Hand-over after the visit to a group of limb clinics that fits and services its own devices.

They need a powered artificial arm for a right-side amputation above the elbow, with elbow, wrist and hand, steered by the signals of four muscles in the remaining limb. Their present arms can't hold a load without draining the battery. Volume is 60 a year, each for one wearer, from a limb scan.

**Given by the reference wearer**
- The limb ends 65 mm above the elbow axis.
- The sound arm measures 375 mm from elbow axis to fingertip; match it.

**What it must do**
- Lift 2.27 kg (5 lb) in the hand, and bend from straight to 120 degrees at 140 degrees a second.
- Hold a 20 kg bag at the wrist with the power off.
- Let the wearer set the forearm turned in or out by 75 degrees, and have it stay there.
- Turn the hand half round in 1.2 s, and work a door handle at 1.1 N m.
- Take an 80 mm bottle, close in 1 s, pinch with 80 N and keep that grip without current.
- With a flat battery, let the hand be forced open or taken off.
- Run 8 hours, with 300 lifts and 500 grips. The wearer charges it overnight; it must not move meanwhile.
- Stay on the limb if its main hold gives way.

**Limits**
- 2.5 kg at most, with everything worn.
- At most 85 mm across the elbow and 50 mm at the wrist, for sleeves.
- Dry use, 0 to 40 °C, with sweat at the skin.

**Money and making**
- 9,000 euros to make, bought parts included.
- It will be built in their small precision machining shop. Two machinists do all the work, and there is no money for tools that pay back only over thousands of pieces.

**Design reasoning**

**Sixty-five millimetres above the elbow**

The limb's end decides the layout. Between it and the elbow axis I need a turntable, and half the elbow too. A motor standing in the upper arm has no room. One in the forearm would take the battery's place. So motor, gears and lock all lie along the elbow axis, inside a 64 mm drum. The housing's top is 33 mm above the axis and the turntable ends at 58 mm, which leaves 5 mm under the inner socket for a lead. The forearm embraces the drum with two side arms; over its ears it is 73 mm wide.

**Lifting**

The 2.27 kg in the palm act 335 mm from the elbow: 2.27 x 9.81 x 0.335 = 7.5 N m. Forearm and hand add about 2 N m. I rate the elbow at 10 N m, 15 at peak, and 140 degrees a second. That is 10 x 2.44 = 24 W at the joint. A self-locking worm would hold the bag for nothing, but it wastes more than half its input, so it would need over 48 W. I take a 40 W frameless motor and gears that need to pass only 60%.

A bought size 14 strain wave set gives 100 to 1 in a short length. With it alone the motor would have to make 10 / (100 x 0.6) = 0.17 N m, too much for a rotor 5 mm long. A 4 to 1 stage in front brings that to 0.042 N m at 9,300 rpm. Toothed planets would need an internal gear, which can't be hobbed, so I use plain rollers that the shop can turn and grind. A thin steel hoop, sprung 0.08 mm by each planet, presses them with about 120 N. At 15 N m the carrier sees 0.25 N m, or 25 N at 10 mm radius. Shared by six contacts, that asks for a traction of 4.2 / 120 = 0.035. This needs a traction grease, and a thin shield holds back the strain wave gear's own grease.

**Holding with the power off**

Twenty kilograms at the wrist, 220 mm out, make 43 N m, and 45 with the arm's own weight. I design for 50. The lock sits on the fast side of the strain wave gear, where 50 N m is only 0.5 N m. It is a roller clutch: four 4 mm rollers, two working each way, between ramps and a 30 mm race. The carrier's pins push them free when the motor drives. The wedge is 6 degrees, so the rollers hold if friction exceeds tan 3° = 0.052. Greased steel gives about 0.06 to 0.1. That margin is thin, so ramps and race are ground to hold the wedge angle; both are case hardened. Each working roller carries 0.5 / (2 x 0.015 x 0.052) = 320 N.

The outer side arm takes all the torque, through six M3 screws and two 3 mm dowels. If the dowels carried it alone, each would see 50 / (2 x 0.00925) = 2.7 kN, or 300 MPa on the 3 mm of arm that it bears on. That calls for 7075-T6, which yields near 500. Further down, the arm is 3 mm thick and 17 mm deep where the shell first bears on it. The bag's 196 N at 168 mm gives 33 N m, over 3 x 17² / 6 = 145 mm³: 228 MPa. The inner side arm takes none of the motor's torque, except at the stops. It runs on a bearing round a hollow stub, carries the pin that stops the travel, and has a slot for the leads.

**Turning by hand and by motor**

A motor for upper-arm rotation would cost mass and height, and the other hand is free to do it. A slit clamp ring squeezes an acetal band on the 22 mm post. Disc springs keep 720 N on its screw as the band wears: 2π x 720 x 0.011 x 0.24 = 11.9 N m. They are four packets of six nested discs, and reach into a window in the collar. A screw head in an arc stops it at 90 degrees each way, so the leads can't wind up. A 2 mm key reaches the friction screw through the socket.

The wrist motor lies beside the axis, so that the hand's lead can pass through the middle. It turns 50 rpm, and 16 teeth on 32 make 25 rpm at the hand, with 1.1 N m. The wheel is squeezed between two bronze cones that slip at about 2.2 N m, so a knock spares the teeth. Two buttons, pinched together, free the hand.

**One motor in the hand**

A motor in each finger would be heavier, and would eat into 9,000 euros. One motor drives index and middle finger through 52/16 and 53/11 teeth, and a crossed link swings the thumb to meet them. Ring and little finger are soft silicone and follow. An 80 N pinch takes 80 x 0.07 at the fingers and 80 x 0.08 x 1.6 through the link, about 16 N m against a peak of 20. A backlock in the gearbox keeps the grip. Sprung cones slip at 24 N m, so the fingers can be forced open. The gears and the link are case hardened.

**Skin, leads and supply**

Every socket fits one limb, so moulds are out and both sockets are printed in PA12. The forearm shells are printed too, since 60 a year don't pay for a moulding tool. Suction holds the inner socket, and a fabric cuff with a chest strap is the second hold. Nine stainless 316 domes touch the skin, each on an O-ring that keeps the suction. The valve sits in a well of the outer socket, because the forearm passes close to it when fully bent.

The electrode, motor and Hall sensor leads cross the elbow in one loose turn of 409 degrees inside the stub; 135 degrees of bending opens or closes it by a third. The 0.85 Ah battery lies under the front cover. Electronics take 0.42 Ah in eight hours, lifts and grips about 0.33. A changeover switch joins the charging jack to the battery only while the drives are off.

Most of the metal is turned, milled and hobbed from bar. The glove is moulded silicone, in simple moulds.

**Putting it together**

The elbow fills from both ends: hub, bearing and flexspline from the outer side, with the outer side arm already on them, then circular spline, wave shaft, clutch, planets, hoop and motor from the other. Six M3 x 30 screws close the stack. Post, caps and the inner side arm follow, then the forearm shell slides on with the wrist already in it. Two screws open the cover to battery and board. Two screws free the cuff. With it off, four more and the valve free the inner socket, whose lead has a plug of its own.

**Against the brief**

- Limb end and length: met; the turntable ends at 58 mm and the inner socket's floor lies between 63 and 65, and 220 + 75 + 80 = 375 mm to the fingertip.
- Mass: 2.2 kg by estimate against 2.5; to be weighed.
- Width: met over the hard parts, 73 mm at the elbow and 45 mm at the wrist, against 85 and 50. The electrode lead's slack loop stands some 37 mm further out on the inner side, just above the elbow; it is soft, and a sleeve must press it flat. With it the arm is 73 + 37 = 110 mm across against 85: missed until the slack is clipped flat to the outer socket, where the forearm, turned in and fully bent, can't nip it. The forearm then passes within 4 mm of the lead's grommet, so the grommet has to move to the back of the socket. There it comes close to the lead's plug, and the lead's bends between the two are still to be worked out. The model that follows doesn't have this new run, which holds up its release.
- Bending to 120 degrees: met, the stop is at 135.
- Lift and speed: 10 N m against 9.5, and 140 degrees a second by rating; to be tested, since it rests on the gears' efficiency. They must pass 24.4 / 40 = 61%, which is to be worked out from the maker's curves, down to 0 °C.
- 20 kg without power: to be tested first. The friction margin is thin and depends on the grease. Such a load must also be eased before the elbow is driven, as the motor can't free the rollers under it. The ramps' angle must follow the friction measured in this grease: shallow enough to hold the bag, yet steep enough that the motor still frees the rollers to lower a full lift, which is to be tested too. Until then the 6 degrees are provisional, and hold up the release as well.
- Forearm set by hand: range met, at 90 degrees against 75. Staying there: a full load held out sideways, with the upper arm level, makes 9.5 N m. Springs of 360 N would hold only 6 and let it turn; 720 N hold 11.9 if the friction is 0.24, which isn't shown yet. They make turning harder: with the elbow bent square, the other hand needs 11.9 / 0.22 = 54 N at the wrist. The band's friction is to be measured, as at 0.2 the springs hold only 10 N m, and below 0.19 the load turns the forearm and the springs must be stronger.
- Wrist: 180 / 150 = 1.2 s for half a turn and 1.1 N m by the motor's rating; to be tested. For the handle the motor has a peak of 1.6 N m in reserve. The time has no margin, and starting adds to it, so unless the motor runs faster when unloaded, a faster one is needed.
- Hand: opens to about 100 mm against 80, met. Closing takes 34 / 40 = 0.85 s at rated speed. Pinch, held grip and forced opening are to be tested.
- Taken off with a flat battery: met; pressing the buttons 1.5 mm centres the latches' 15 mm holes on the 14.4 mm nose.
- Eight hours: 0.75 Ah by estimate, of the 0.85 - 0.04 = 0.81 Ah that the battery gives before the elbow refuses to bend; to be tested. A pack that gives under 0.79 / 0.85 = 93% falls short, and the charging diode's drop, cold or age can bring it there. So a larger battery or thriftier electronics must be settled before release.
- Charging without movement: met by the switch.
- Four muscles: each has its pair of domes. How four signals steer three joints is still to be worked out, and tried on the wearer.
- Second hold: to be tested. Two 20 x 36 mm patches of hook and loop between cuff and socket might carry the arm's own 22 N, but I wouldn't count on them with a full bag, which makes (20 + 2.2) x 9.81 = 218 N. So two M3 screws with 15 mm washers hold the cuff on the outer socket. Each takes 109 N, and its insert presses on the PA12 with 109 / (4 x 4) = 7 MPa, which is little. The cloth round the washers and the hook and loop on the straps are less sure, so the whole hold must be tested with 218 N before release.
- Environment: dry use only. The ball bearings are sealed, but for the strain wave gear's own; the arm isn't. Behaviour from 0 to 40 °C is to be tested. Sweat meets PA12 and stainless 316, but also the valve's brass seat; a corrosion test or a stainless seat must settle that.
- Cost: not costed. The single hand motor, ground rollers and printed shells serve it. Bought parts, material and hours must be added up against the 9,000 euros.
- Making 60 a year: not shown. The metalwork suits the shop, but the two machinists' hours are to be worked out, and who prints, hardens, sews and moulds.

The elbow also can't swing free, the price of a lock that needs no current; the clinics are still to be asked about it. But fingers caught in the bend would stay caught with a flat battery, and if they are the wearer's own, no hand is left to turn a key. So below 10.8 V at rest the controller lets the elbow open but not bend. Some 0.04 Ah are left then, and an opening takes about 0.001; the limit is to be tested with a cold battery. A helper's 2 mm key also reaches the rotor, through a hole in the inner ear and the bored spindle: 22 turns open the elbow by 20 degrees. Whether motor and key free the rollers against 15 N m of squeeze is to be tested.

design.py (build123d, millimetres) builds the pieces and their assembly, and ends with product, the parts list, where each made piece names the folder of its shop programs. Its other words: bodies: what moves as one, the first standing still; joins: how the copies of a body hold; joints: a tree, each at 0 in the pose drawn; stops: copies that meet at the end of a range; loops: pins that close a linkage; couples: gears, screws, belts and cables; springs: their two ends; cables: drawn only; order: each copy with the way it comes from, and how far; show: about six seconds of the product at work; stands: false if it is held, hung or bolted down; mounted: what a wall, door or bench holds; bends: pressed aside as the other moves; in_place: wound, tied or threaded where it sits; yearly: how many are made in a year; spec: the ratings, loads, sizes and flows of such a product; drives: what moves each axis; tools: tool points with their payload; unit: two parts of one bought reducer or screw; fills: oil, gas, sand, potting or vacuum in a vessel, not drawn; tolerances: datums, sizes and fits that matter, by piece. Part 1 of 4:

FILE: design.py
"""Powered above-elbow prosthesis, right side: socket, turntable, elbow, wrist rotator and electric hand."""
import functools
import math

from build123d import *


def polar(radius, angle, centre=(0, 0)):
    return (centre[0] + radius * math.cos(math.radians(angle)), centre[1] + radius * math.sin(math.radians(angle)))


def circle_of(radius, count, start=0, centre=(0, 0)):
    return [polar(radius, start + 360 * k / count, centre) for k in range(count)]


def facing(at, way):
    """A place whose z points along way."""
    return Location(Plane(at, z_dir=way))


# ---------------------------------------------------------------- axes
ELBOW_HEIGHT = 349
ELBOW_BENT, ELBOW_TRAVEL = 22, 135
TURNTABLE_TRAVEL = 90  # each way
FOREARM_LENGTH = 220  # elbow axis to wrist face
GRIP_SHUT, GRIP_OPEN = 26, 7.8
UPPER = Pos(0, 0, ELBOW_HEIGHT)  # origin on the elbow axis; x toward the body, y back, z up the socket
FOREARM = UPPER * Rot(180 - ELBOW_BENT, 0, 0)  # y toward the cover, z toward the wrist
HAND = FOREARM * Pos(0, 0, FOREARM_LENGTH)  # x toward the palm, y toward the thumb's side, z toward the fingertips
ALONG_X = Location(Plane.YZ)  # lays a piece's z along the elbow axis
DRUM, ARMS = UPPER * ALONG_X, FOREARM * ALONG_X
ACROSS = HAND * Location(Plane.XZ)  # the hand's mechanism: x toward the palm, y toward the fingertips, z toward the little finger

# ---------------------------------------------------------------- fits and fasteners
SEAM, PRINT_PLAY, RUN, SLIP, TIGHT, BOND = 0.4, 0.2, 0.04, 0.02, 0.02, 0.04
SEAT = 0.006  # bearings sit on k5 shafts and in N7 bores
PITCH = {2: 0.4, 2.5: 0.45, 3: 0.5, 4: 0.7, 5: 0.8, 8: 0.75}
CLEAR = {2: 2.4, 2.5: 2.9, 3: 3.4, 4: 4.5}
CAP_HEAD = {2: 3.8, 2.5: 4.5, 3: 5.5, 4: 7}  # ISO 4762
SUNK_HEAD = 2.24  # ISO 10642, in thread diameters
INSERT_LENGTH = 4

# ---------------------------------------------------------------- cuff and straps
# Rows are (z, x0, x1, y0, y1, fullness): 2 is an ellipse
CUFF_THICK, CUFF_HEM = 3, 121
CUFF_ROWS = [(CUFF_HEM, -41.5, 54, -48, 48, 2.1), (160, -37.5, 57.5, -50, 50, 2.1), (210, -35.5, 63, -54, 54, 2.1), (250, -35, 74, -58, 58, 2.2), (282, -34, 104, -61, 61, 2.5),
             (310, -24, 135, -57, 57, 2.8), (340, -6, 135, -46.5, 46.5, 2.8), (368, 17, 118, -35, 35, 2.6), (384, 36, 94, -22, 22, 2.3), (390, 50, 76, -9, 9, 2)]
CUFF_SEAM, CUFF_NECK, ARMPIT = 49, 70, (243, 305)  # the armpit's opening has square corners
CHEST_AT, CHEST_LEAN = (56.6, 310), 20  # where the wings lie on the cuff, y and z
WING_THICK, STRAP_THICK, STRAP_WIDTH = 4, 3, 40
WING_OUTLINE = [(50, -2, 5), (50, 62, 5), (76, 66, 40), (197, 12, 150), (302, -85, 4), (277, -114, 4), (183, -50, 300), (80, -6, 40)]
STRAP_EDGES = [((196, 2), (172, -33)), ((303, -89), (288, -123))]  # upper and lower edge, from the hook tab outward
STRAP_SIDE, STRAP_BEND, STRAP_LEVEL, STRAP_END = 386, 40, -116, 37
TAB_THICK, TAB_WIDTH, TAB_LENGTH = 1.5, 38, 26
BUCKLE_BAR, BUCKLE_WIDTH, BUCKLE_THICK = 29.5, 44, 8.5  # under the sound arm
TAPE_THICK, STRAP_TAPE = 1, (90, 25)  # hook and loop
STRAP_TAPE_AT, STRAP_LIFT = Pos(232, -54) * Rot(0, 0, -39), WING_THICK + 2 * TAPE_THICK
CUFF_SCREWS = [Pos(10, side * 46.7, 152) * Rot(-side * 93.3, 0, 0) for side in (-1, 1)]  # z out of the socket
CUFF_PAD, CUFF_WASHER, CUFF_SQUEEZED = (14, 5), (3.2, 15, 1), 1.8  # the cloth is squeezed between pad and washer

# ---------------------------------------------------------------- socket
SOCKET_WALL, SOCKET_FOOT = 2, 43.5
SOCKET_ROWS = [(SOCKET_FOOT, -28.7, 28.7, -28.7, 28.7, 2), (52, -30.5, 31.5, -30.5, 30.5, 2), (62, -33, 35.5, -33.5, 33.5, 2), (73, -35, 39.5, -37, 37, 2), (92, -37, 45, -41, 41, 2.05),
               (CUFF_HEM, -38.2, 50.7, -44.8, 44.8, 2.1), (160, -34.3, 54.3, -46.8, 46.8, 2.1), (210, -32.3, 59.8, -50.8, 50.8, 2.1), (250, -31.5, 68, -54, 54, 2.2), (276, -30, 80, -55, 55, 2.3)]
SOCKET_BRIM = [(90, 210), (54, 214), (36, 234), (22, 260), (0, 270), (-50, 270)]  # trim line under the cuff, x and z
LINER_WALL = 1.6
LINER_ROWS = [(63, -2, 8, -5, 5, 2), (66, -10, 16, -13, 13, 2), (76, -17, 24, -20.5, 20.5, 2), (100, -23.5, 33.5, -28.5, 28.5, 2), (130, -26, 40, -33, 33, 2), (160, -27.5, 47.5, -37.5, 37.5, 2),
              (195, -28.5, 53.5, -43.5, 43.5, 2.1), (225, -28.8, 59, -48.5, 48.5, 2.1), (250, -28.5, 64.5, -51, 51, 2.2), (276, -27, 76, -52, 52, 2.3)]  # inner socket
LINER_SCREWS = [(x, 180) for x in (5, 20)]  # x and z, front and back
LINER_SCREW_HEAD, LINER_PAD = 46.9, 44.2
LINER_RINGS, LINER_NOTCH = [(99, 101), (198, 202)], ((31, -21), (45, -32), 7)  # the rings bear on the outer socket and take the bending
ELECTRODE_SITES = [Pos(7, 0, 130) * Rot(0, 0, a) * Pos(30.4, 0, 0) * Rot(0, 98.5, 0) for a in (45, 135, 225, 315)]  # z out of the wall
REFERENCE_SITE = Pos(7, 0, 130) * Rot(0, 0, 90) * Pos(30.6, 0, 0) * Rot(0, 98.5, 0)
ELECTRODE_PAIR, ELECTRODE_PAD = (-8, 8), 3.4
DOME_D, DOME_HEIGHT, DOME_STUD = 9, 2.5, 7
DOME_SEAL, SEAL_SEAT_D, SEAL_SEAT = (3, 1.5), 6.8, 1.15  # an O-ring under each dome keeps the suction
PREAMP, PREAMP_PLUG, BOARD_CORNER = (25, 17, 1), 5.5, 2
VALVE = Pos(2, 0, 71) * Rot(0, 0, 205) * Rot(0, 90, 0)  # z out of the socket
VALVE_D, VALVE_THREAD, VALVE_SEAT, VALVE_TIP, VALVE_SPOUT, VALVE_SLEEVE = 17, 10, 32, 23, 29, 12
VALVE_WELL = VALVE_D + 0.6  # sinks the valve clear of the fully bent forearm
GROMMET = Pos(1, 0, 65) * Rot(0, 0, -22) * Rot(0, 90, 0) * Pos(0, 0, 32.5)
GROMMET_BORE, GROMMET_HOLE, GROMMET_PANEL = 5, 8, 1.5
LEAD_PLUG_AT, LEAD_PLUG_D, LEAD_PLUG = Pos(0, 31.5, 74) * ALONG_X, 3.9, 9  # parts the socket's lead from the arm's
PLUG_CLIP_WIDTH, PLUG_CLIP_MOUTH = 6.2, 3.2

# ---------------------------------------------------------------- turntable (heights over the elbow axis)
HOUSING_TOP = 33
POST_D, POST_BORE, POST_FLANGE_D, POST_FLANGE, POST_TOP = 22, 7, 46, 37.5, 54.1
POST_PLAY = 0.12  # its acetal bush closes when pressed in, and swells
POST_PILOT_D, POST_PILOT = 12, 1.5
POST_SCREWS = [(x, y) for x in (-11.5, 11.5) for y in (-11.3, 11.3)]
RETAINER_SCREWS, RETAINER_D, RETAINER_THICK = circle_of(7.7, 3, 90), 30, 3
BAND_D, BAND_FLANGE_D = 25, 30
COLLAR_D, COLLAR_BORE, COLLAR_BASE, COLLAR_FLOOR, COLLAR_TOP = 50, 46, 38.3, 45, 56
COLLAR_FLANGE_D, COLLAR_LEDGE, COLLAR_FLAT = 55, 54, -25
CLAMP_D, CLAMP_TOP, CLAMP_SLIT, CLAMP_SEAT, CLAMP_NOTCH = 42, 53, 1.5, -7, 13.6
CLAMP_SPRING, CLAMP_PACKETS = (3.2, 6, 1.8, 0.05), 4  # a packet's bore, outside, thickness and cone as fitted; 720 N hold about 12 N m, and follow the band's wear
CLAMP_SCREW = (16.7, 49)  # y and z
CLAMP_ANCHORS = [polar(16.7, -90 + a) for a in (-35, 35)]
TURN_STOP_RADIUS, TURN_STOP_SLOT, TURN_STOP_DEPTH = 19, 7.6, 3.7  # the stop is the head of an M4 screw

# ---------------------------------------------------------------- elbow (places along its axis, the outer side negative)
DRUM_RADIUS, DRUM_HALF, DRUM_EDGE, CAP_WALL, CAP_OPENING = 32, 26.8, 7, 1.6, 24.6
NECK_TOP = SOCKET_FOOT - 0.5
NECK_PROFILE = [(26.3, 8), (26.4, 26), (27.2, 35), (28.6, NECK_TOP)]  # radius and z
CAP_SCREWS = [Pos(x, 0, 0) * Rot(165, 0, 0) * Pos(0, 0, DRUM_RADIUS - 0.2) for x in (-11, 11)]  # under the drum
HOUSING_D, HOUSING_HALF, HOUSING_BLOCK, HOUSING_THROAT = 58, 22, 15, 38
HOUSING_CORNER, HOUSING_CORNER_FOOT, LEAD_WAY = 24.2, 25.5, 6
HOUSING_WAYS = [(0, 26.1), (21, 24)]  # start and floor of the electrode lead's groove
OUTPUT_BEARING, ARM_BEARING, WAVE_BEARING, ROTOR_BEARING = (40, 52, 7), (25, 32, 4), (5, 11, 5), (4, 9, 4)
SPLINE_D, SPLINE_WIDTH, SPLINE_PITCH_D, WAVE_RATIO = 50, 6, 35.56, 100  # size 14 cup set
SPLINE_SCREWS, OUTPUT_SCREWS = circle_of(22, 6), circle_of(8.5, 6)
OUTPUT_DOWELS, OUTPUT_DOWEL, OUTPUT_RECESS_D, OUTPUT_RECESS = circle_of(9.25, 2, 30), (3, 8), 23.4, 1.5
FLEX_FACE, FLEX_BOSS_D, FLEX_BORE, FLEX_BOSS = -25, 23, 11, 3
SPLINE_SEAT = FLEX_FACE + 18.5
SPLINE_TOP = SPLINE_SEAT + SPLINE_WIDTH
WAVE_HUB_D, WAVE_HUB, WAVE_BORE, WAVE_SET, WAVE_FLAT = 14.6, 10, 6, SPLINE_TOP - 8, 2.6
HUB_PILOT, HUB_ROOM, HUB_HOLLOW, HUB_RELIEF, PLATE_PILOT = 8, 37, 9, FLEX_FACE - 0.7, 1.5
RING_BORE, RING_STEP, RING_ROOM, RING_FLOOR, RING_END = 30, 4.6, 34.6, 6.8, 10.9
HOOP_WALL, HOOP_CUSHION, CUSHION_PITCH, RING_WASHER = 1.12, (32, 1.5), 1.8, (30.6, 37.6)
LEAD_IN_ANGLE, HOOP_LEAD_IN, ROOM_LEAD_IN = 20, 0.6, 1  # for the O-rings (ISO 3601-2), at both ends of the hoop and in the clutch ring's mouth
SHIELD_BORE, SHIELD_D, SHIELD_THICK, WAVE_TOP = 11, SPLINE_D - 0.4, 0.3, SPLINE_TOP - 0.2
CAM_D, CAM_WIDTH, CAM_STUB, ROLLER_D, ROLLER_ANGLE, WEDGE_ANGLE = 28, 4.2, 4, 4, 17, 6  # the wedge is shallow enough to lock in grease
ROLLER_RADIUS = (RING_BORE - ROLLER_D) / 2
ROLLERS = [polar(ROLLER_RADIUS, end + side * ROLLER_ANGLE) for end in (0, 180) for side in (-1, 1)]
RELEASE_ANGLE, NOTCH_FLOOR, NOTCH_ANGLES = 34, 10.4, (29, 46)  # a pin comes 0.55 to its roller and pushes it 0.8 before its mate drives the cam
RELEASE_PINS = [polar(12.3, end + side * RELEASE_ANGLE) for end in (0, 180) for side in (-1, 1)]
CLUTCH_SPRING = (3.6, 0.3, 2 * ROLLERS[1][1] - ROLLER_D, 5.4)  # outside, wire, fitted and free length
CLUTCH_SPRINGS, SPRING_LAND = circle_of(12.9, 2), 10.9  # the cam's lands and the race keep them on the rollers' crests
CARRIER_D, CARRIER_START, CARRIER_END = 29, 4.4, 7
SUN_D, SUN_STUB, PLANET_START, PLANET_WIDTH, PLANET_PIN = 10, 7.5, 7.2, 3.5, 3
PLANET_D, PLANET_BORE, PLANET_PLAY, PRELOAD = (RING_BORE - SUN_D) / 2, 5, 0.1, 0.08
PLANET_STUB, PLANET_HEAD_D, PLANET_HEAD = 2.5, 4.6, 0.4
PLANETS = circle_of((SUN_D + PLANET_D) / 2, 3)
PLANET_PINS = circle_of((SUN_D + PLANET_D + PRELOAD) / 2, 3)  # only the hoop gives, so the preload moves the planets outward
STATOR_D, STATOR_BORE, STATOR_START, STATOR_END, ROTOR_BORE = 38, 25, 14.2, 19.2, 17
CASE_STEP, CASE_FLOOR, CASE_FACE, CASE_END_D, CASE_ROOM = 19.7, 22.9, 26.3, 48, 36
CASE_SCALLOP, CASE_GROOVE, CASE_WINDOW, CASE_BOSS_D, STUB_BORE = 6.2, 23.9, 21, 7, 22
CASE_WAY = Rot(0, 0, 19) * Pos(7.95, 0)  # y along the leads' way, which runs at a tangent into the room in the stub
CASE_WAYS = [(0, CASE_GROOVE), (11, CASE_WINDOW)]  # start and floor of that way, and of the window out of the motor
LOOP_TURN, LOOP_FOOT, LOOP_TOP = 409, 25.35, 33.35  # the leads' slack, wound like a clock spring
ARM_SEAT = CASE_FACE + 0.5
SPINDLE_COLLAR = CASE_FLOOR - 0.5
KEY, KEY_BORE, KEY_SOCKET = 2, 2.5, 4  # with a flat battery, a helper's key turns the rotor through the spindle
MAGNET_RING = (33, 38, 1)
STOP_RADIUS, STOP_LEAD, STOP_DOWEL, STOP_TRACK, STOP_FLOOR = 21.8, 35, (5, 10), 5.3, 23

# ---------------------------------------------------------------- forearm
SHELL_WALL, SHELL_LIP, SHELL_END = 2, 21, FOREARM_LENGTH - 14
FOREARM_ROWS = [(-25.5, -25, 25, -9, 9, 2.6), (-22, -31, 31, -16, 16, 3), (-14, -35.5, 35.5, -23.5, 23.5, 3.6), (0, -36.5, 36.5, -27.5, 27.5, 4), (14, -36.4, 36.4, -29, 23, 4), (30, -35.8, 35.8, -31, 12, 4),
                (48, -35.1, 35.1, -32, 4, 3.8), (62, -34.6, 34.6, -33, 10, 3.4), (80, -34.2, 34.2, -33, 22, 3), (98, -33.7, 33.7, -32, 28.5, 2.8), (114, -32.8, 32.8, -31, 30.5, 2.6),
                (127, -31.3, 31.3, -30, 30, 2.4), (153, -27, 27, -27, 27, 2.1), (184, -23.8, 23.8, -23.8, 23.8, 2), (SHELL_END, -22.5, 22.5, -22.5, 22.5, 2)]
EAR_FACE, EAR_SEAM = 27.5, 30
COVER_START, COVER_END, COVER_HALF, COVER_CORNER = 47, 127, 23, 6
COVER_SCREWS = [(52, 4, -6), (123, 29.8, 22.8)]  # z, head's y, seat's y
LAMP = Pos(15, 24.6, 110) * Rot(-90, 0, 0)
SWITCH = Pos(0, 0, 136) * Rot(0, 0, 128) * Pos(29.6, 0, 0) * Rot(0, 80, 0)  # z out of the shell
SWITCH_BODY = (12.7, 6.9, 7)
CHARGING_JACK, JACK_PANEL = Pos(0, 0, 142) * Rot(0, 0, -70) * Pos(27, 0, 0) * Rot(0, 83, 0), 2.5  # 5.5 x 2.1 barrel; z out of the shell
# Side arms, bridge
ARM_THICK, ARM_TAIL, ARM_STEP = 4.5, 3, EAR_SEAM - 0.5
ARM_OUTLINE = [(0, 0, 18), (36, 52, -40), (-8, 92, 5.5), (-12, 46, 9.5)]
ARM_BEDS = [((-32, -16), (46, 58)), ((-17.5, 1.5), (84, 101))]  # y and z of the ribs by which the shell bears on the arms' edges
ARM_WINDOW, ARM_LEAD_SLOT = ((-10.8, 63), (-9, 81), 5), ((-4.5, 24), (-5.5, 31), 8)
EAR_RELIEF, EAR_RELIEF_TOP = ((-8, -4), (-4.8, 21), 8), 35
SHELL_SCREW, BRIDGE_SCREW, TAIL_SCREW = (-12, 40), (-12, 52), (-8, 92)
SHELL_SCREW_HEAD, TAIL_SCREW_HEAD, EAR_SCREW_HEAD = 35.1, 33.5, 35.1
EAR_SCREWS = [(7.3, 17.6), (-14, 25.5)]
STOP_PIN, SENSOR_AT, SENSOR_D = polar(STOP_RADIUS, 90 + STOP_LEAD), polar(19.2, 86), 4
BRIDGE_Y, BRIDGE_Z, BRIDGE_WINDOW = (-18, -6), (35.5, 56.5), (9.5, 9, 14)
BOARD, BOARD_Y, BOARD_Z = (42, 62, 1.6), -20, 92
BOARD_HOLES = [(x, y) for x in (-17, 17) for y in (-27.5, 27.5)]
CONTROLLER = Pos(0, BOARD_Y, BOARD_Z) * Rot(-90, 0, 0)  # y toward the elbow
PLUGS = dict(battery=(-7, -22), switch=(7, -22), wrist=(17.5, -15.5), lamp=(18.5, -7), hand=(-17.5, -16), charge=(-18, -5), motor=(-6, 26.5), hall=(-18.5, 17), angle=(8.5, 25.5), muscles=(18.5, 16))
BATTERY, BATTERY_Y, BATTERY_Z = (30, 23, 42), -8.5, 76
STIRRUP_WALL, STIRRUP_Z = 1.6, (79, 103)

# ---------------------------------------------------------------- wrist (places from the wrist face)
WRIST_D, WRIST_RING, WRIST_GROOVE = 45, 6, 2
WRIST_SPIGOT_D, WRIST_BACK, WRIST_BEARING, WRIST_BEARINGS = 41, -24, (17, 26, 5), (-13, -23)
WRIST_SCREWS, WRIST_SCREW_HEAD = [Pos(0, 0, -20) * Rot(0, 0, a) * Rot(0, 90, 0) for a in (45, 135, 225, 315)], 22.55  # z out of the shell
WRIST_CLIP = (16.2, 1, 11.9)  # DIN 471: groove, thickness, radius over the lugs
PLATE_FLOOR, PLATE_BACK, PLATE_HOLE, PLATE_DOWELS, PLATE_DOWEL = -25.6, -28.6, 14, [polar(16.75, a) for a in (115, 245)], (2, 6)
GEAR_CASE_FLOOR, GEAR_CASE_BACK, GEAR_CASE_SLOT, GEAR_CASE_ROOM, NUT_ROOM_D, NUT_ROOM = -36.1, -41, 18, 24.2, 12.6, -38.7
GEAR_CASE_SCREWS = [polar(16.75, a) for a in (65, 180, 295)]
FINE_MODULE, PINION_TEETH, WRIST_TEETH, BACKLASH = 0.5, 16, 32, 0.04
WRIST_MOTOR_AT = (FINE_MODULE * (PINION_TEETH + WRIST_TEETH) / 2, 0)
WRIST_MOTOR = dict(d=16, length=40, boss=7, shaft=3, reach=10, holes=circle_of(6, 2, 90))
WRIST_PINION = dict(span=(2.1, 15.2), teeth=(7.2, 12.2), hub=5, bore=WRIST_MOTOR["shaft"], driven=10.5)  # from the motor's face; it runs in a bush at each end
PINION_BUSH = 3
WHEEL_WIDTH, CONE_ANGLE, CONE_PROUD, CONE_GAP = 5, 15, 0.3, 0.4  # the slip clutches: a wheel squeezed between two cones
CONE_STACK = WHEEL_WIDTH + 2 * CONE_PROUD
WRIST_CONE_D, WRIST_CONE_AT, WRIST_SEAT_D, WRIST_SEAT_FLATS = 12.2, -28.7, 9.2, 8.2
WRIST_SPRING, WRIST_NUT = (8.2, 16, 0.6, 0.11), (8, 10, 2)  # 410 N: slips at 2.2 N m
JOURNAL_END, SPINDLE_SHOULDER, SPINDLE_END = -25.3, 11.6, -38.2
SPINDLE_BORE, PLUG_D, PLUG_TIP, JACK_D, JACK = 5.5, 5, 3.5, 8, (17, 26)
STUB_D, STUB_FLATS, STUB_NECK, STUB_NOSE, STUB_END, STUB_LEAD = 18, 15, 12, 14.4, 15.5, 1.5
COUPLING_D, COUPLING_TOP, LATCH_FLOOR, LATCH_THICK = 44, 12.2, 9, 3
COUPLING_SCREWS = [(x, y) for x in (-14.2, 14.2) for y in (-4.5, 4.5)]
LATCH_HALF, LATCH_STEM, LATCH_BACK, LATCH_BAR, LATCH_TIP, LATCH_HOLE, LATCH_TRAVEL = 11, 4, -9, (12.2, 15.2), 20.4, 15, 1.5
LATCH_SPRING, LATCH_SPRING_X = (3, 0.4, 6.4, 8.6), 9.45  # outside, wire, fitted and free length
BUTTON_HALF, BUTTON_RECESS, RECESS_HALF = 8.8, 16.5, 10  # two flush buttons, which free the hand only when both are pinched

# ---------------------------------------------------------------- hand
GLOVE_WALL, GLOVE_START = 2.2, 16
PALM_ROWS = [(GLOVE_START, -19.7, 19.7, -19.7, 19.7, 2), (24, -21.5, 20.7, -28, 26, 2.4), (36, -30.3, 22, -37.6, 32.3, 3), (48, -41.3, 21, -39, 35.5, 3.35), (60, -49.5, 17.5, -39.3, 36.5, 3.2),
             (72, -54.5, 9, -39, 36.5, 3.1), (82, -57, -7, -38.5, 35.5, 3.2), (90, -57.5, -24, -37.5, 34.5, 3.3), (96, -55, -35, -34.5, 31.5, 3.3)]
FINGER_LINE = [(0.06, -42, 8, 0.8), (0.17, -44, 10, 0.95), (0.3, -47.5, 11.2, 1), (0.45, -50.3, 10, 1), (0.6, -50.6, 9.2, 0.95), (0.75, -49.3, 8.2, 0.9), (1, -46, 7, 0.85)]  # share of the length, x, half depth, share of the width
FINGERS = [(24.5, 76, 8.4, 1, 0), (6, 80, 8.6, 1, 0), (-12.4, 76, 8.2, 0.94, 7), (-29.2, 63, 7, 0.84, 13)]  # y, length, half width, share of the depth, curl; index to little
FINGERTIP = 8
KNUCKLE_PROFILE = [(7, -32), (12, -24), (14.3, -8), (14.5, 8), (12.5, 22), (7.5, 29.5)]  # radius and y of the room round the finger pivot
KNUCKLE_SEAM = (205, 32)  # the glove is parted at the knuckles and at the thumb's root
THUMB_Y, THUMB_ANGLE = 14, 33
THUMB_ROWS = [(-16, -6, 6, -5, 5, 2), (-10, -13.5, 13.5, -12, 12, 2), (0, -19, 17, -15.5, 15.5, 2), (14, -23, 15, -15, 15, 2), (30, -18.5, 13, -13, 13, 2.1), (46, -12.5, 11.5, -11, 11, 2.2),
              (60, -10, 11, -10.5, 10.5, 2.2), (76, -8.7, 9, -10, 10, 2.3), (93, -7, 7, -8.5, 8.5, 2.3)]
THUMB_TRIM = ([(13, 20), (13, 66), (8, 73), (-30, 86)], [(14, 20), (8, 44), (-2, 60), (-30, 92)], 21)  # inside the palm: under and over that y
THUMB_SHUT = 40
CUFF_STRETCH = 1
INNER_WALL, INNER_PLAY, INNER_SPLIT, INNER_BRIM = 1.2, 0.1, 5, (216, 2)
INNER_SCREWS, INNER_POST_D, INNER_SEAT = [(0, 29.5), (-25.5, 72.5)], 7.2, 3.5
THUMB_WINDOW = ([(30, 39), (6, 39), (-6, 52), (-16, 80), (30, 80)], -2.5, 30.2)  # outline, and from y to y
BASE_LIP, BASE_GROOVE_D, BASE_LIP_D, BASE_TOP, TONGUE_TOP, TONGUE_HALF = 21, 35.4, 36.6, 23, 32, 10
FRAME_THICK, RADIAL_FRAME, ULNAR_FRAME = 3, 16.7, -7  # the plates' inner faces, y
FRAME_SCREWS = [(-6.7, 28), (6.7, 28)]
FINGER_PIVOT, THUMB_PIVOT, PIVOT_D = (-36, 75), (6, 57), 5
THUMB = Pos(THUMB_PIVOT[0], THUMB_Y, THUMB_PIVOT[1]) * Rot(0, THUMB_ANGLE, 0)  # z along the thumb
COARSE_MODULE, SECTOR_TEETH, SHAFT_TEETH, SHAFT_SHIFT, WHEEL_TEETH = 0.8, 53, 11, 0.4, 52
SECTOR_MESH, WHEEL_MESH = -51, -41  # directions from finger pivot to wheel, and from wheel to motor
WHEEL_AT = polar(COARSE_MODULE * (SECTOR_TEETH + SHAFT_TEETH) / 2, SECTOR_MESH, FINGER_PIVOT)
GRIP_MOTOR_AT = polar(FINE_MODULE * (WHEEL_TEETH + PINION_TEETH) / 2, WHEEL_MESH, WHEEL_AT)
GRIP_MOTOR = dict(d=22, length=48, boss=12, shaft=4, reach=10, holes=circle_of(8.5, 3, 180 - WHEEL_MESH))
GRIP_PINION = dict(span=(3.4, 11.9), teeth=(3.4, 8.8), hub=6, bore=GRIP_MOTOR["shaft"], driven=11.9)  # its hub runs in the cap
CAP_SPIGOT, CAP_FLANGE, CAP_HAT_D, CAP_ROOM, CAP_WINDOW = 1.8, 2.5, 12.4, 9.6, 28
GRIP_CONE_D, GRIP_CONE_Y = 22, RADIAL_FRAME + FRAME_THICK + 0.3
GRIP_SPRING, GRIP_NUT = (5.2, 10, 1, 0.1), (5, 8, 2.5)  # 500 N: the fingers can be forced open with 24 N m
SHAFT_D, WHEEL_JOURNAL, SHAFT_SQUARE, SHAFT_END, BUSH_WALL, BUSH_D, BUSH_SLEEVE = 6, 7, 5.4, 29.6, 1, 7, 7.6
SQUARE_PLAY = 0.08  # the outer cone slides on the square
DIGIT_Y, DIGIT_THICK, BONE_THICK, INDEX_Y = 8, 8, 4, 20.1
GRIP_STOP_RADIUS, GRIP_STOP_ANGLE, GRIP_DOWEL, GRIP_STOP_SLOT, GRIP_OVERRUN = 15.5, -36, (4, 10), 4.3, 3  # shut, the fingertips meet first
GRIP_STOP = polar(GRIP_STOP_RADIUS, GRIP_STOP_ANGLE, FINGER_PIVOT)
FINGER_CRANK, THUMB_CRANK = polar(13.5, -76, FINGER_PIVOT), polar(9, 78, THUMB_PIVOT)
LINK_LENGTH, LINK_THICK, LINK_EYE, LINK_PIN = math.dist(FINGER_CRANK, THUMB_CRANK), 3.5, 5, 4
BONE_SCREWS = [polar(11.2, 92, FINGER_PIVOT), polar(14.5, 122, FINGER_PIVOT)]
BONE_PAD, BONE_HOLLOW, BONE_HOLES = 7, (-3, 120, -40), [(-42.5, 95.5), (-44, 102.5)]
INDEX_TIP, MIDDLE_TIP = (-45.8, 141, 2.1), (-45.8, 145, 2.1)
THUMB_TIP, THUMB_HOLES = polar(82, 90 - THUMB_ANGLE, THUMB_PIVOT), [polar(t, 90 - THUMB_ANGLE, THUMB_PIVOT) for t in (22, 32, 42, 52)]
GRIP_LEAD_HOLE, GRIP_GROMMET = (7.3, 38.5), (3.2, 4.8, FRAME_THICK)


# ---------------------------------------------------------------- modelling aids
UP, DOWN = (Align.CENTER, Align.CENTER, Align.MIN), (Align.CENTER, Align.CENTER, Align.MAX)
FAR = 500


def slab(x=(-FAR, FAR), y=(-FAR, FAR), z=(-FAR, FAR)):
    """A block between the given limits."""
    return Solid.make_box(abs(x[1] - x[0]), abs(y[1] - y[0]), abs(z[1] - z[0]), Plane((min(x), min(y), min(z))))


def rod(d, start, end):
    way = Vector(end) - Vector(start)
    return Solid.make_cylinder(d / 2, way.length, Plane(start, z_dir=way))


def half_section(profile):
    """The sketch to revolve about Z, from corners (diameter, z) or (diameter, z, chamfer)."""
    corners, points = [Vector(p[0] / 2, 0, p[1]) for p in profile], []
    for k, (p, corner) in enumerate(zip(profile, corners)):
        beside = (corners[k - 1], corners[(k + 1) % len(corners)])
        points += [corner + (other - corner).normalized() * p[2] for other in beside] if len(p) > 2 else [corner]
    return Face(Wire.make_polygon(points))


def ring_section(bore, outside, start, end, edge=0):
    inner, outer = ((edge,) if edge and bore else ()), ((edge,) if edge else ())
    return half_section([(bore, start, *inner), (outside, start, *outer), (outside, end, *outer), (bore, end, *inner)])


def turned(profile):
    with BuildPart() as piece:
        revolve(half_section(profile), Axis.Z)
    return piece.part


def outline(corners, plane=Plane.XY):
    """A sketch from corners (x, y) or (x, y, radius)."""
    face = Face(Wire.make_polygon([p[:2] for p in corners]))
    for x, y, radius in (p for p in corners if len(p) > 2):
        face = face.fillet_2d(radius, [min(face.vertices(), key=lambda v: math.hypot(v.X - x, v.Y - y))])
    return plane * (face if face.normal_at().Z > 0 else -face)


def belt(circles, plane=Plane.XY):
    """A sketch drawn tight round circles (x, y, radius), listed anticlockwise; a negative radius is a hollow."""
    lines, edges = [], []
    for a, b in zip(circles, circles[1:] + circles[:1]):
        angle = math.degrees(math.atan2(b[1] - a[1], b[0] - a[0]) - math.acos((a[2] - b[2]) / math.dist(a[:2], b[:2])))
        lines.append((Vector(polar(a[2], angle, a)), Vector(polar(b[2], angle, b))))
    for (start, end), (following, _) in zip(lines, lines[1:] + lines[:1]):
        edges += [Edge.make_line(start, end), Edge.make_tangent_arc(end, (end - start).normalized(), following)]
    return plane * Face(Wire(edges))


def slot(a, b, width):
    return belt([(*a, width / 2), (*b, width / 2)])


def arc_slot(radius, start, end, width, centre=(0, 0)):
    with BuildSketch() as plan:
        SlotArc(Edge.make_circle(radius, start_angle=start, end_angle=end), width)
    return Pos(*centre) * plan.sketch.face()


def stop_slot(radius, start, end, width, pin, centre=(0, 0)):
    """The track in which a pin stops at those two angles."""
    spare = math.degrees((width - pin - RUN) / 2 / radius)
    return arc_slot(radius, start + spare, end - spare, width, centre)


def prism(sketch, start, end):
    """A sketch in XY, drawn out between two heights."""
    return Solid.extrude(Pos(0, 0, start) * sketch, (0, 0, end - start))


def through_y(sketch, start=-FAR, end=FAR):
    """A sketch whose x and y stand for x and z, drawn out along Y."""
    return Solid.extrude(Pos(0, start, 0) * (Plane.XZ * sketch), (0, end - start, 0))


def tapped(d, depth):
    """A blind threaded hole down from z = 0, with the drill's run-on."""
    core, end = d - PITCH[d], -depth - 2 * PITCH[d]
    return Solid.revolve(half_section([(0, 0), (d, 0), (d, -depth), (core, -depth), (core, end), (0, end - 0.18 * core)]), 360, Axis.Z)


def sunk(d, depth, above=1):
    """The hole of a countersunk screw whose head lies on z = 0."""
    head, hole = SUNK_HEAD * d, CLEAR[d]
    return Solid.revolve(half_section([(0, above), (head, above), (head, 0), (hole, (hole - head) / 2), (hole, -depth), (0, -depth)]), 360, Axis.Z)


def flatted(d):
    """The section of a shaft with its flat toward +x."""
    flat = shaft_flat(d)
    a, b = Vector(flat, math.sqrt(d * d / 4 - flat * flat)), Vector(flat, -math.sqrt(d * d / 4 - flat * flat))
    return Face(Wire([Edge.make_three_point_arc(a, (-d / 2, 0), b), Edge.make_line(b, a)]))


def shaft_flat(d):
    return d / 2 - (0.5 if d < 8 else 1)


def gear_radii(module, teeth, shift=0):
    return module * (teeth / 2 + shift - 1.25), module * (teeth / 2 + shift + 1)


def gear(module, teeth, shift=0):
    """Involute teeth of 20 degrees, one of them on +x."""
    (root, tip), pressure = gear_radii(module, teeth, shift), math.radians(20)
    base, involute = module * teeth / 2 * math.cos(pressure), lambda a: math.tan(a) - a
    half = lambda r: math.degrees((math.pi / 2 + 2 * shift * math.tan(pressure) - BACKLASH / module) / teeth + involute(pressure) - involute(math.acos(min(base / r, 1))))
    foot = max(base, root + 0.4 * module)
    radii, edges = (foot, (foot + tip) / 2, tip), []
    for k in range(teeth):
        angle = 360 * k / teeth
        rise, fall = ([polar(r, angle + side * half(r)) for r in radii] for side in (-1, 1))
        edges += [Edge.make_three_point_arc(*rise), Edge.make_three_point_arc(rise[2], polar(tip, angle), fall[2]), Edge.make_three_point_arc(*fall[::-1]),
                  Edge.make_three_point_arc(fall[0], polar(root, angle + 180 / teeth), polar(foot, angle + 360 / teeth - half(foot)))]
    return Face(Wire(edges))


def oval(z, x0, x1, y0, y1, fullness):
    reach = lambda c, s: (abs(c) ** fullness + abs(s) ** fullness) ** (-1 / fullness)
    return [Vector((x0 + x1 + (x1 - x0) * reach(c, s) * c) / 2, (y0 + y1 + (y1 - y0) * reach(c, s) * s) / 2, z) for c, s in circle_of(1, 24, -97.5)]


def even(rows, count):
    """Rows at even steps, on curves that pass through the given ones without overshoot."""
    steps = [math.hypot(b[0] - a[0], max(abs(v - u) for u, v in zip(a[1:5], b[1:5]))) for a, b in zip(rows, rows[1:])]
    rates = [[(v - u) / h for u, v in zip(a, b)] for a, b, h in zip(rows, rows[1:], steps)]
    slopes = [rates[0], *([2 * p * q / (p + q) if p * q > 0 else 0 for p, q in zip(a, b)] for a, b in zip(rates, rates[1:])), rates[-1]]
    out = []
    for i in range(count):
        s, k = i * sum(steps) / (count - 1), 0
        while k < len(steps) - 1 and s > steps[k]:
            s, k = s - steps[k], k + 1
        t, h = s / steps[k], steps[k]
        out.append([(1 + 2 * t) * (1 - t) ** 2 * a + t * (1 - t) ** 2 * h * p + t * t * (3 - 2 * t) * b + t * t * (t - 1) * h * q for a, b, p, q in zip(rows[k], rows[k + 1], slopes[k], slopes[k + 1])])
    return out


def domed(rows, depth):
    """The rows with their last end rounded over depth."""
    z, x0, x1, y0, y1, fullness = rows[-1]
    x, y = (x0 + x1) / 2, (y0 + y1) / 2
    lean = (x - (rows[-2][1] + rows[-2][2]) / 2) / (z - rows[-2][0])
    steps = [(f, depth * (1 - math.sqrt(1 - f * f))) for f in (1, 0.9, 0.7, 0.45, 0.18)]
    return [*rows[:-1], *((z - back, x - lean * back + (x0 - x) * f, x - lean * back + (x1 - x) * f, y + (y0 - y) * f, y + (y1 - y) * f, fullness) for f, back in steps)]


def body(rows, count, wall=0, shut=(False, False)):
    """A smooth solid along Z through the rows, or the room inside its wall, which runs past the ends that aren't shut."""
    rings = [oval(*row) for row in even(rows, count)]
    if wall:
        normal = lambda i, j: (rings[i][(j + 1) % 24] - rings[i][j - 1]).cross(rings[min(i + 1, count - 1)][j] - rings[max(i - 1, 0)][j]).normalized()
        room = [[p - normal(i, j) * wall for j, p in enumerate(ring)] for i, ring in enumerate(rings)]
        for i, way in ((0, -1), (-1, 1)):
            z = sum(p.Z for p in room[i]) / 24 if shut[i] else rings[i][0].Z + way * abs(wall) / 2
            room[i] = [Vector(p.X, p.Y, z) for p in room[i]]
        rings = room
    return Solid.make_loft([Wire([Edge.make_spline(ring, periodic=True, parameters=list(range(25)))]) for ring in rings])


def trim_line(points, beyond):
    """All that lies beyond a smooth line (x, z), right through along Y; beyond closes the outline."""
    line, rest = [Vector(x, -FAR, z) for x, z in points], [Vector(x, -FAR, z) for x, z in beyond]
    rim = [Edge.make_spline(line), *(Edge.make_line(a, b) for a, b in zip([line[-1], *rest], [*rest, line[0]]))]
    return Solid.extrude(Face(Wire(rim)), (0, 2 * FAR, 0))


@functools.cache
def cuff_body(wall=0):
    return body(CUFF_ROWS, 32, wall, (False, True))


@functools.cache
def socket_body(wall=0):
    return body(SOCKET_ROWS, 26, wall)


@functools.cache
def liner_body(wall=0):
    return body(LINER_ROWS, 32, wall, (True, False))


@functools.cache
def forearm_body(wall=0):
    return body(FOREARM_ROWS, 40, wall)


@functools.cache
def palm_body(wall=0):
    return body(PALM_ROWS, 22, wall)


@functools.cache
def thumb_body(wall=0):
    return THUMB * (body(THUMB_ROWS[:7], 20, wall, (True, True)) if wall else body(domed(THUMB_ROWS, FINGERTIP + 1), 36))


def finger_rows(y, length, half, depth, curl):
    rows = [(FINGER_PIVOT[1] + t * length, x + curl * t - r * depth, x + curl * t + r * depth, y - half * w, y + half * w, 2.2) for t, x, r, w in FINGER_LINE]
    return domed(rows, FINGERTIP)


@functools.cache
def finger_body(k):
    return body(finger_rows(*FINGERS[k]), 28)


@functools.cache
def knuckle_body(wall=0):
    """The room round the finger pivot."""
    points = [Vector(0, y - wall * y / KNUCKLE_PROFILE[-1][1], wall - r) for r, y in KNUCKLE_PROFILE]
    corners = [points[-1], Vector(0, points[-1].Y, 0), Vector(0, points[0].Y, 0), points[0]]
    side = Wire([Edge.make_spline(points), *(Edge.make_line(a, b) for a, b in zip(corners, corners[1:]))])
    return Pos(FINGER_PIVOT[0], 0, FINGER_PIVOT[1]) * Solid.revolve(Face(side), 360, Axis.Y)


@functools.cache
def drum_body(wall=0):
    """The elbow's drum with the neck that rises from it."""
    barrel = rod(2 * (DRUM_RADIUS - wall), (wall - DRUM_HALF, 0, 0), (DRUM_HALF - wall, 0, 0))
    barrel = barrel.fillet(DRUM_EDGE - wall, barrel.edges().filter_by(GeomType.CIRCLE))
    side = [Vector(r - wall, 0, z + (z == NECK_TOP) * wall) for r, z in NECK_PROFILE]
    corners = [side[-1], Vector(0, 0, side[-1].Z), Vector(0, 0, side[0].Z), side[0]]
    neck = Solid.revolve(Face(Wire([Edge.make_spline(side), *(Edge.make_line(a, b) for a, b in zip(corners, corners[1:]))])), 360, Axis.Z)
    return barrel.fuse(neck)


# ---------------------------------------------------------------- bought parts
def make_sunk_screw(d, length):
    with BuildPart() as screw:
        revolve(half_section([(0, 0), (SUNK_HEAD * d, 0), (d, -0.62 * d), (d, -length, 0.1 * d), (0, -length)]), Axis.Z)
        with BuildSketch():
            RegularPolygon(0.32 * d, 6, major_radius=False)
        extrude(amount=-0.44 * d, mode=Mode.SUBTRACT)
    return screw.part


def make_cap_screw(d, length):
    with BuildPart() as screw:
        head = CAP_HEAD[d]
        revolve(half_section([(0, d), (head, d, 0.09 * d), (head, 0), (d, 0), (d, -length, 0.12 * d), (0, -length)]), Axis.Z)
        with BuildSketch(Plane.XY.offset(d)):
            RegularPolygon(0.4 * d, 6, major_radius=False)
        extrude(amount=-0.55 * d, mode=Mode.SUBTRACT)
    return screw.part


def make_button_screw(d, length):
    with BuildPart() as screw:
        revolve(half_section([(0, 0.55 * d), (0.9 * d, 0.55 * d), (1.5 * d, 0.38 * d), (1.9 * d, 0.12 * d), (1.9 * d, 0), (d, 0), (d, -length, 0.12 * d), (0, -length)]), Axis.Z)
        with BuildSketch(Plane.XY.offset(0.55 * d)):
            RegularPolygon(d / 3, 6, major_radius=False)
        extrude(amount=-0.35 * d, mode=Mode.SUBTRACT)
    return screw.part


def make_set_screw(d, length):
    with BuildPart() as screw:
        revolve(half_section([(0, 0), (d, 0), (d, -length, 0.12 * d), (0, -length)]), Axis.Z)
        with BuildSketch():
            RegularPolygon(0.25 * d, 6, major_radius=False)
        extrude(amount=-0.52 * d, mode=Mode.SUBTRACT)
    return screw.part


def make_thin_nut(d, across, thick):
    with BuildPart() as nut:
        with BuildSketch():
            RegularPolygon(across / 2, 6, major_radius=False)
            Circle(d / 2, mode=Mode.SUBTRACT)
        extrude(amount=thick)
    return nut.part


def make_disc_spring(bore, outside, thick, cone):
    """As fitted; it stands on its rim."""
    return turned([(bore, cone), (outside, 0), (outside, thick), (bore, thick + cone)])


def make_tape(length, width):
    with BuildPart() as tape:
        Box(length, width, TAPE_THICK, align=UP)
    return tape.part


def make_sleeve(bore, outside, start, end, edge=0):
    """Inserts, dowels, rollers, magnets and other plain rounds."""
    with BuildPart() as sleeve:
        revolve(ring_section(bore, outside, start, end, edge), Axis.Z)
    return sleeve.part


def make_o_ring(bore, cord):
    with BuildPart() as ring:
        Torus((bore + cord) / 2, cord / 2)
    return ring.part


def make_inner_ring(bore, outside, width):
    return make_sleeve(bore, bore + 0.32 * (outside - bore), 0, width)


def make_outer_ring(bore, outside, width):
    """With the balls and both seals."""
    with BuildPart() as ring:
        seal, land = bore + 0.32 * (outside - bore) + 0.1, outside - 0.32 * (outside - bore)
        revolve(half_section([(seal, 0.3), (land, 0.3), (land, 0), (outside, 0), (outside, width), (land, width), (land, width - 0.3), (seal, width - 0.3)]), Axis.Z)
    return ring.part


def make_circular_spline():
    with BuildPart() as ring:
        revolve(ring_section(SPLINE_PITCH_D + 0.08, SPLINE_D - SLIP, SPLINE_SEAT, SPLINE_TOP, 0.3), Axis.Z)
        with Locations(*SPLINE_SCREWS):
            Cylinder(1.75, FAR, mode=Mode.SUBTRACT)
    return ring.part


def make_flexspline():
    d, low = SPLINE_PITCH_D - 0.26, FLEX_FACE
    with BuildPart() as cup:
        revolve(half_section([(FLEX_BORE, low), (FLEX_BOSS_D, low), (FLEX_BOSS_D, low + 0.2), (d - 3.4, low + 0.2), (d - 0.4, low + 1.7), (d - 0.4, SPLINE_SEAT - 0.4), (d, SPLINE_SEAT), (d, SPLINE_TOP - 0.2),
                              (d - 1.3, SPLINE_TOP - 0.2), (d - 1.3, low + 1.9), (d - 3.8, low + 0.65), (FLEX_BOSS_D, low + 0.65), (FLEX_BOSS_D, low + FLEX_BOSS), (FLEX_BORE, low + FLEX_BOSS)]), Axis.Z)
        for d, places in ((3.5, OUTPUT_SCREWS), (OUTPUT_DOWEL[0] + SLIP, OUTPUT_DOWELS)):
            with Locations(*places):
                Cylinder(d / 2, FAR, mode=Mode.SUBTRACT)
    return cup.part


def make_wave_generator():
    """Its hub points into the cup."""
    d, track = 0.95 * SPLINE_PITCH_D, 0.41 * SPLINE_PITCH_D
    with BuildPart() as plug:
        revolve(half_section([(WAVE_BORE, WAVE_TOP), (d, WAVE_TOP), (d, SPLINE_SEAT + 0.3), (WAVE_HUB_D, SPLINE_SEAT + 0.3), (WAVE_HUB_D, SPLINE_TOP - WAVE_HUB), (WAVE_BORE, SPLINE_TOP - WAVE_HUB)]), Axis.Z)
        revolve(ring_section(2 * track - 2, 2 * track + 2, SPLINE_SEAT, SPLINE_SEAT + 3), Axis.Z, mode=Mode.SUBTRACT)
        with Locations((0, 0, SPLINE_SEAT + 0.8)), PolarLocations(track, 23):
            Cylinder(0.9, 2.2, align=UP)  # the cage's fingers between the balls
        for x, y in ((WAVE_HUB_D, 0), (0, WAVE_HUB_D)):
            add(rod(3, (0, 0, WAVE_SET), (x, y, WAVE_SET)), mode=Mode.SUBTRACT)
    return plug.part


def make_stator():
    """Laminations, end windings and the Hall sensors' board."""
    with BuildPart() as stator:
        revolve(ring_section(STATOR_BORE, STATOR_D - BOND, STATOR_START, STATOR_END), Axis.Z)
        with PolarLocations((STATOR_BORE + STATOR_D) / 4 - 0.5, 12):
            add(prism(outline([(x, y, 1.2) for x, y in ((-1.9, -2.8), (1.9, -3.4), (1.9, 3.4), (-1.9, 2.8))]), STATOR_START - 2.5, STATOR_END + 2.5))
        revolve(ring_section(STATOR_BORE + 1, STATOR_D - 3, STATOR_END + 2.5, STATOR_END + 3.2), Axis.Z)
    return stator.part


def make_rotor():
    with BuildPart() as rotor:
        revolve(ring_section(ROTOR_BORE, STATOR_BORE - 0.8, STATOR_START, STATOR_END), Axis.Z)
        with PolarLocations(STATOR_BORE / 2, 14):
            Box(3.6, 0.8, FAR, mode=Mode.SUBTRACT)  # between the magnets
    return rotor.part

def make_gear_motor(d, length, boss, shaft, reach, holes):
    """The front face lies on z = 0, the motor runs down from it."""
    with BuildPart() as motor:
        joint = -length / 2
        revolve(half_section([(shaft + 0.1, 1), (boss - RUN, 1), (boss - RUN, 0), (d, 0, 0.3), (d, joint + 0.3), (d - 0.8, joint), (d - 0.2, joint - 0.3), (d - 0.2, -length, 0.5), (0, -length), (0, -4), (shaft + 0.1, -4)]), Axis.Z)
        with Locations(*holes):
            Cylinder(1, 4, align=DOWN, mode=Mode.SUBTRACT)
        with Locations((-d / 4, 0, -length), (d / 4, 0, -length)):
            Box(0.5, 1.6, 2, align=DOWN)  # terminals
    return motor.part


def make_gear_motor_shaft(d, length, boss, shaft, reach, holes):
    with BuildPart() as pin:
        revolve(half_section([(0, -3.9), (shaft - SLIP, -3.9), (shaft - SLIP, reach, 0.3), (0, reach)]), Axis.Z)
        add(slab(x=(shaft_flat(shaft) - SLIP, FAR), z=(2, FAR)), mode=Mode.SUBTRACT)
    return pin.part


def make_circlip():
    groove, thick, lugs = WRIST_CLIP
    with BuildPart() as clip:
        with BuildSketch():
            with Locations((0, 0.46)):
                Circle(groove / 2 + 1.84)
            with Locations((-3.35, -9), (3.35, -9)):
                Rectangle(3.4, 6)
            Circle(lugs, mode=Mode.INTERSECT)
            Circle(groove / 2, mode=Mode.SUBTRACT)
            Rectangle(3.3, 2 * lugs, align=(Align.CENTER, Align.MAX), mode=Mode.SUBTRACT)
            with Locations((-3.35, -9.5), (3.35, -9.5)):
                Circle(0.85, mode=Mode.SUBTRACT)
        extrude(amount=thick)
    return clip.part


def make_coaxial_plug():
    with BuildPart() as plug:
        back = GEAR_CASE_BACK
        revolve(half_section([(0, back - 4), (4, back - 4), (4, back - 1.5), (7.4, back - 1.5), (7.4, back), (PLUG_D - BOND, back), (PLUG_D - BOND, JACK[0] - 1, 0.4), (PLUG_TIP, JACK[0] - 1), (PLUG_TIP, JACK[1] - 2, 0.6), (0, JACK[1] - 2)]), Axis.Z)
    return plug.part


def make_coaxial_jack():
    with BuildPart() as jack:
        revolve(half_section([(PLUG_TIP + RUN, JACK[0], 0.4), (JACK_D - BOND, JACK[0]), (JACK_D - BOND, JACK[1]), (0, JACK[1]), (0, JACK[1] - 1.5), (PLUG_TIP + RUN, JACK[1] - 1.5)]), Axis.Z)
        with Locations((-1.5, 0, JACK[1]), (1.5, 0, JACK[1])):
            Box(0.4, 1.5, 2, align=UP)  # solder tags
    return jack.part


def make_valve():
    with BuildPart() as valve:
        revolve(half_section([(3, VALVE_TIP), (VALVE_THREAD, VALVE_TIP, 0.6), (VALVE_THREAD, VALVE_SEAT), (VALVE_D, VALVE_SEAT), (VALVE_D, VALVE_SEAT + 7), (8, VALVE_SEAT + 7), (8, VALVE_SEAT + 8), (3, VALVE_SEAT + 8)]), Axis.Z)
        fillet(valve.edges().filter_by(GeomType.CIRCLE).group_by(Axis.Z)[-2].sort_by(SortBy.RADIUS)[-1], 4)
        add(rod(3, (0, 0, VALVE_SEAT + 5), (0, 0, VALVE_SEAT + 8)))  # release button
    return valve.part


def make_grommet(bore, hole, panel):
    with BuildPart() as grommet:
        lip = 1.3 * hole
        revolve(half_section([(bore, -1.2), (lip, -1.2, 0.5), (lip, 0), (hole, 0), (hole, panel), (lip, panel), (lip, panel + 1.2, 0.5), (bore, panel + 1.2)]), Axis.Z)
    return grommet.part


def make_battery():
    with BuildPart() as pack:
        Box(*BATTERY, align=(Align.CENTER, Align.MIN, Align.MIN))
        fillet(pack.edges(), 0.8)
    return pack.part


def make_switch():
    length, width, depth = SWITCH_BODY
    with BuildPart() as switch:
        Box(length, width, depth, align=DOWN)
        Box(length + 3, width + 2.5, 0.8, align=UP)
        with Locations((1.8, 0, 0.8)):
            Box(3.5, 3.5, 1.8, align=UP)  # slider
        with Locations((0, 0, -depth)), GridLocations(3.5, 0, 3, 1):
            Box(0.6, 2, 3, align=DOWN)  # terminals
    return switch.part


def make_charging_jack():
    with BuildPart() as jack:
        revolve(half_section([(5.6, 2), (10, 2, 0.4), (10, 0), (8, 0), (8, -8), (6.5, -8), (6.5, -13), (0, -13), (0, -7), (5.6, -7)]), Axis.Z)
        add(rod(2, (0, 0, -7), (0, 0, 0.5)))
    return jack.part


def make_lamp():
    with BuildPart() as lamp:
        Cylinder(1.9, 1, align=UP)
        Cylinder(1.5, 5.16, align=UP)
        fillet(lamp.edges().group_by(Axis.Z)[-1], 1.4)
        with Locations((-1.27, 0), (1.27, 0)):
            Box(0.5, 0.5, 4, align=DOWN)
    return lamp.part


def buckle_half(side):
    """The cheeks and the bar that a tab is sewn round."""
    with BuildPart() as end:
        with Locations((side * (BUCKLE_BAR - 2), 0)):
            Box(10, BUCKLE_WIDTH, 5)
            chamfer(end.edges().filter_by(Axis.Z).group_by(Axis.X)[(side > 0) * -1], 1.2)
        add(slab((side * (BUCKLE_BAR - 4.5), side * FAR), (-TAB_WIDTH / 2 - 0.5, TAB_WIDTH / 2 + 0.5)), mode=Mode.SUBTRACT)
        add(rod(STRAP_THICK - 0.1, (side * BUCKLE_BAR, -TAB_WIDTH / 2 - 1, 0), (side * BUCKLE_BAR, TAB_WIDTH / 2 + 1, 0)))
    return end.part


def make_buckle_socket():
    with BuildPart() as socket:
        add(slab((5 - BUCKLE_BAR, 11), (-BUCKLE_WIDTH / 2, BUCKLE_WIDTH / 2), (-BUCKLE_THICK / 2, BUCKLE_THICK / 2)))
        fillet(socket.edges().filter_by(Axis.X), 1.2)
        add(slab((-20, 12), (-18.5, 18.5), (-2.75, 2.75)), mode=Mode.SUBTRACT)
        with BuildSketch():
            with Locations((-6, -27), (-6, 27)):
                Ellipse(10, 12)  # bays where fingers reach the prongs
        extrude(amount=BUCKLE_THICK, both=True, mode=Mode.SUBTRACT)
        add(buckle_half(-1))
    return socket.part


def make_buckle_plug():
    with BuildPart() as plug:
        add(slab((11.1, BUCKLE_BAR - 5), (-BUCKLE_WIDTH / 2, BUCKLE_WIDTH / 2), (-BUCKLE_THICK / 2, BUCKLE_THICK / 2)))
        fillet(plug.edges().filter_by(Axis.X), 1.2)
        for side in (-1, 1):
            add(prism(outline([(x, side * y) for x, y in ((12, 14.5), (12, 18.3), (0.6, 18.3), (0.6, 19.2), (-4, 21.5), (-12, 18), (-18, 10), (-6, 14.5))]), -2.55, 2.55))
        add(slab((-14, 12), (-2.5, 2.5), (-2.55, 2.55)))
        add(buckle_half(1))
    return plug.part


# ---------------------------------------------------------------- cuff, straps and socket
def cuff_panel(**limits):
    with BuildPart() as panel:
        add(cuff_body())
        add(cuff_body(CUFF_THICK), mode=Mode.SUBTRACT)
        with Locations(*CUFF_SCREWS):
            add(rod(CUFF_PAD[0] + 2 * PRINT_PLAY, (0, 0, -CUFF_PAD[1]), (0, 0, 0)), mode=Mode.SUBTRACT)
            add(rod(CUFF_WASHER[1] + 1, (0, 0, CUFF_SQUEEZED), (0, 0, 9)), mode=Mode.SUBTRACT)
            add(rod(CLEAR[3], (0, 0, -1), (0, 0, 3)), mode=Mode.SUBTRACT)
        add(slab(**limits), mode=Mode.INTERSECT)
    return panel.part


def make_cuff_front():
    return cuff_panel(x=(-FAR, CUFF_SEAM), y=(-FAR, 0))


def make_cuff_back():
    return cuff_panel(x=(-FAR, CUFF_SEAM), y=(0, FAR))


def make_underarm_panel():
    return cuff_panel(x=(CUFF_SEAM, FAR), z=(0, ARMPIT[0]))


def make_shoulder_panel():
    return cuff_panel(x=(CUFF_SEAM, CUFF_NECK), z=(ARMPIT[1], FAR))


def make_wing():
    with BuildPart() as wing:
        extrude(outline(WING_OUTLINE), WING_THICK)
    return wing.part


STRAP_TURN = STRAP_SIDE - STRAP_THICK - STRAP_BEND
STRAP_FRONT = [STRAP_EDGES[0][0], STRAP_EDGES[1][0], (STRAP_TURN, STRAP_LEVEL + STRAP_WIDTH / 2), (STRAP_TURN, STRAP_LEVEL - STRAP_WIDTH / 2), STRAP_EDGES[1][1], STRAP_EDGES[0][1]]
CHEST = Pos(0, -CHEST_AT[0], CHEST_AT[1]) * Rot(90 - CHEST_LEAN, 0, 0)  # z out of the chest
BACK = Pos(0, CHEST_AT[0], CHEST_AT[1]) * Rot(90 + CHEST_LEAN, 0, 0)  # z into the back
FLANK = (CHEST * Pos(STRAP_SIDE - STRAP_THICK / 2, STRAP_LEVEL, STRAP_LIFT - STRAP_BEND)).position  # where the strap's bend ends
BUCKLE = Pos(FLANK.X, 0, FLANK.Z) * ALONG_X
FLANK_END = polar(-FLANK.Y - STRAP_END, CHEST_LEAN)
FLANK_HALF = STRAP_WIDTH / 2 * math.cos(math.radians(CHEST_LEAN))
STRAP_FLANK = [(0, STRAP_WIDTH / 2), polar(FLANK_HALF, CHEST_LEAN + 90, FLANK_END), polar(FLANK_HALF, CHEST_LEAN - 90, FLANK_END), (0, -STRAP_WIDTH / 2)]  # runs level under the sound arm


def make_chest_strap():
    with BuildPart() as strap:
        extrude(outline(STRAP_FRONT), STRAP_THICK)
        revolve(strap.faces().sort_by(Axis.X)[-1], Axis((STRAP_TURN, 0, -STRAP_BEND), (0, 1, 0)), 90)
        extrude(outline(STRAP_FLANK, Plane((STRAP_SIDE - STRAP_THICK, STRAP_LEVEL, -STRAP_BEND), (0, 0, -1), (1, 0, 0))), STRAP_THICK)
    return strap.part


def make_back_strap():
    with BuildPart() as strap:
        add(make_chest_strap())
        mirror(about=Plane.XY, mode=Mode.REPLACE)
    return strap.part


def make_buckle_tab():
    """Webbing folded round the buckle's bar."""
    with BuildPart() as tab:
        with BuildSketch(Plane.XZ):
            for height, mode in ((STRAP_THICK + 2 * TAB_THICK, Mode.ADD), (STRAP_THICK, Mode.SUBTRACT)):
                SlotCenterPoint((TAB_LENGTH, 0), (0, 0), height, mode=mode)
            Rectangle(2 * TAB_LENGTH, TAB_LENGTH, mode=Mode.INTERSECT)
        extrude(amount=TAB_WIDTH / 2, both=True)
    return tab.part


LINER_SCREW_PLACES = [facing((x, side * LINER_SCREW_HEAD, z), (0, side, 0)) for x, z in LINER_SCREWS for side in (-1, 1)]
LINER_GRIP = LINER_SCREW_HEAD - LINER_PAD
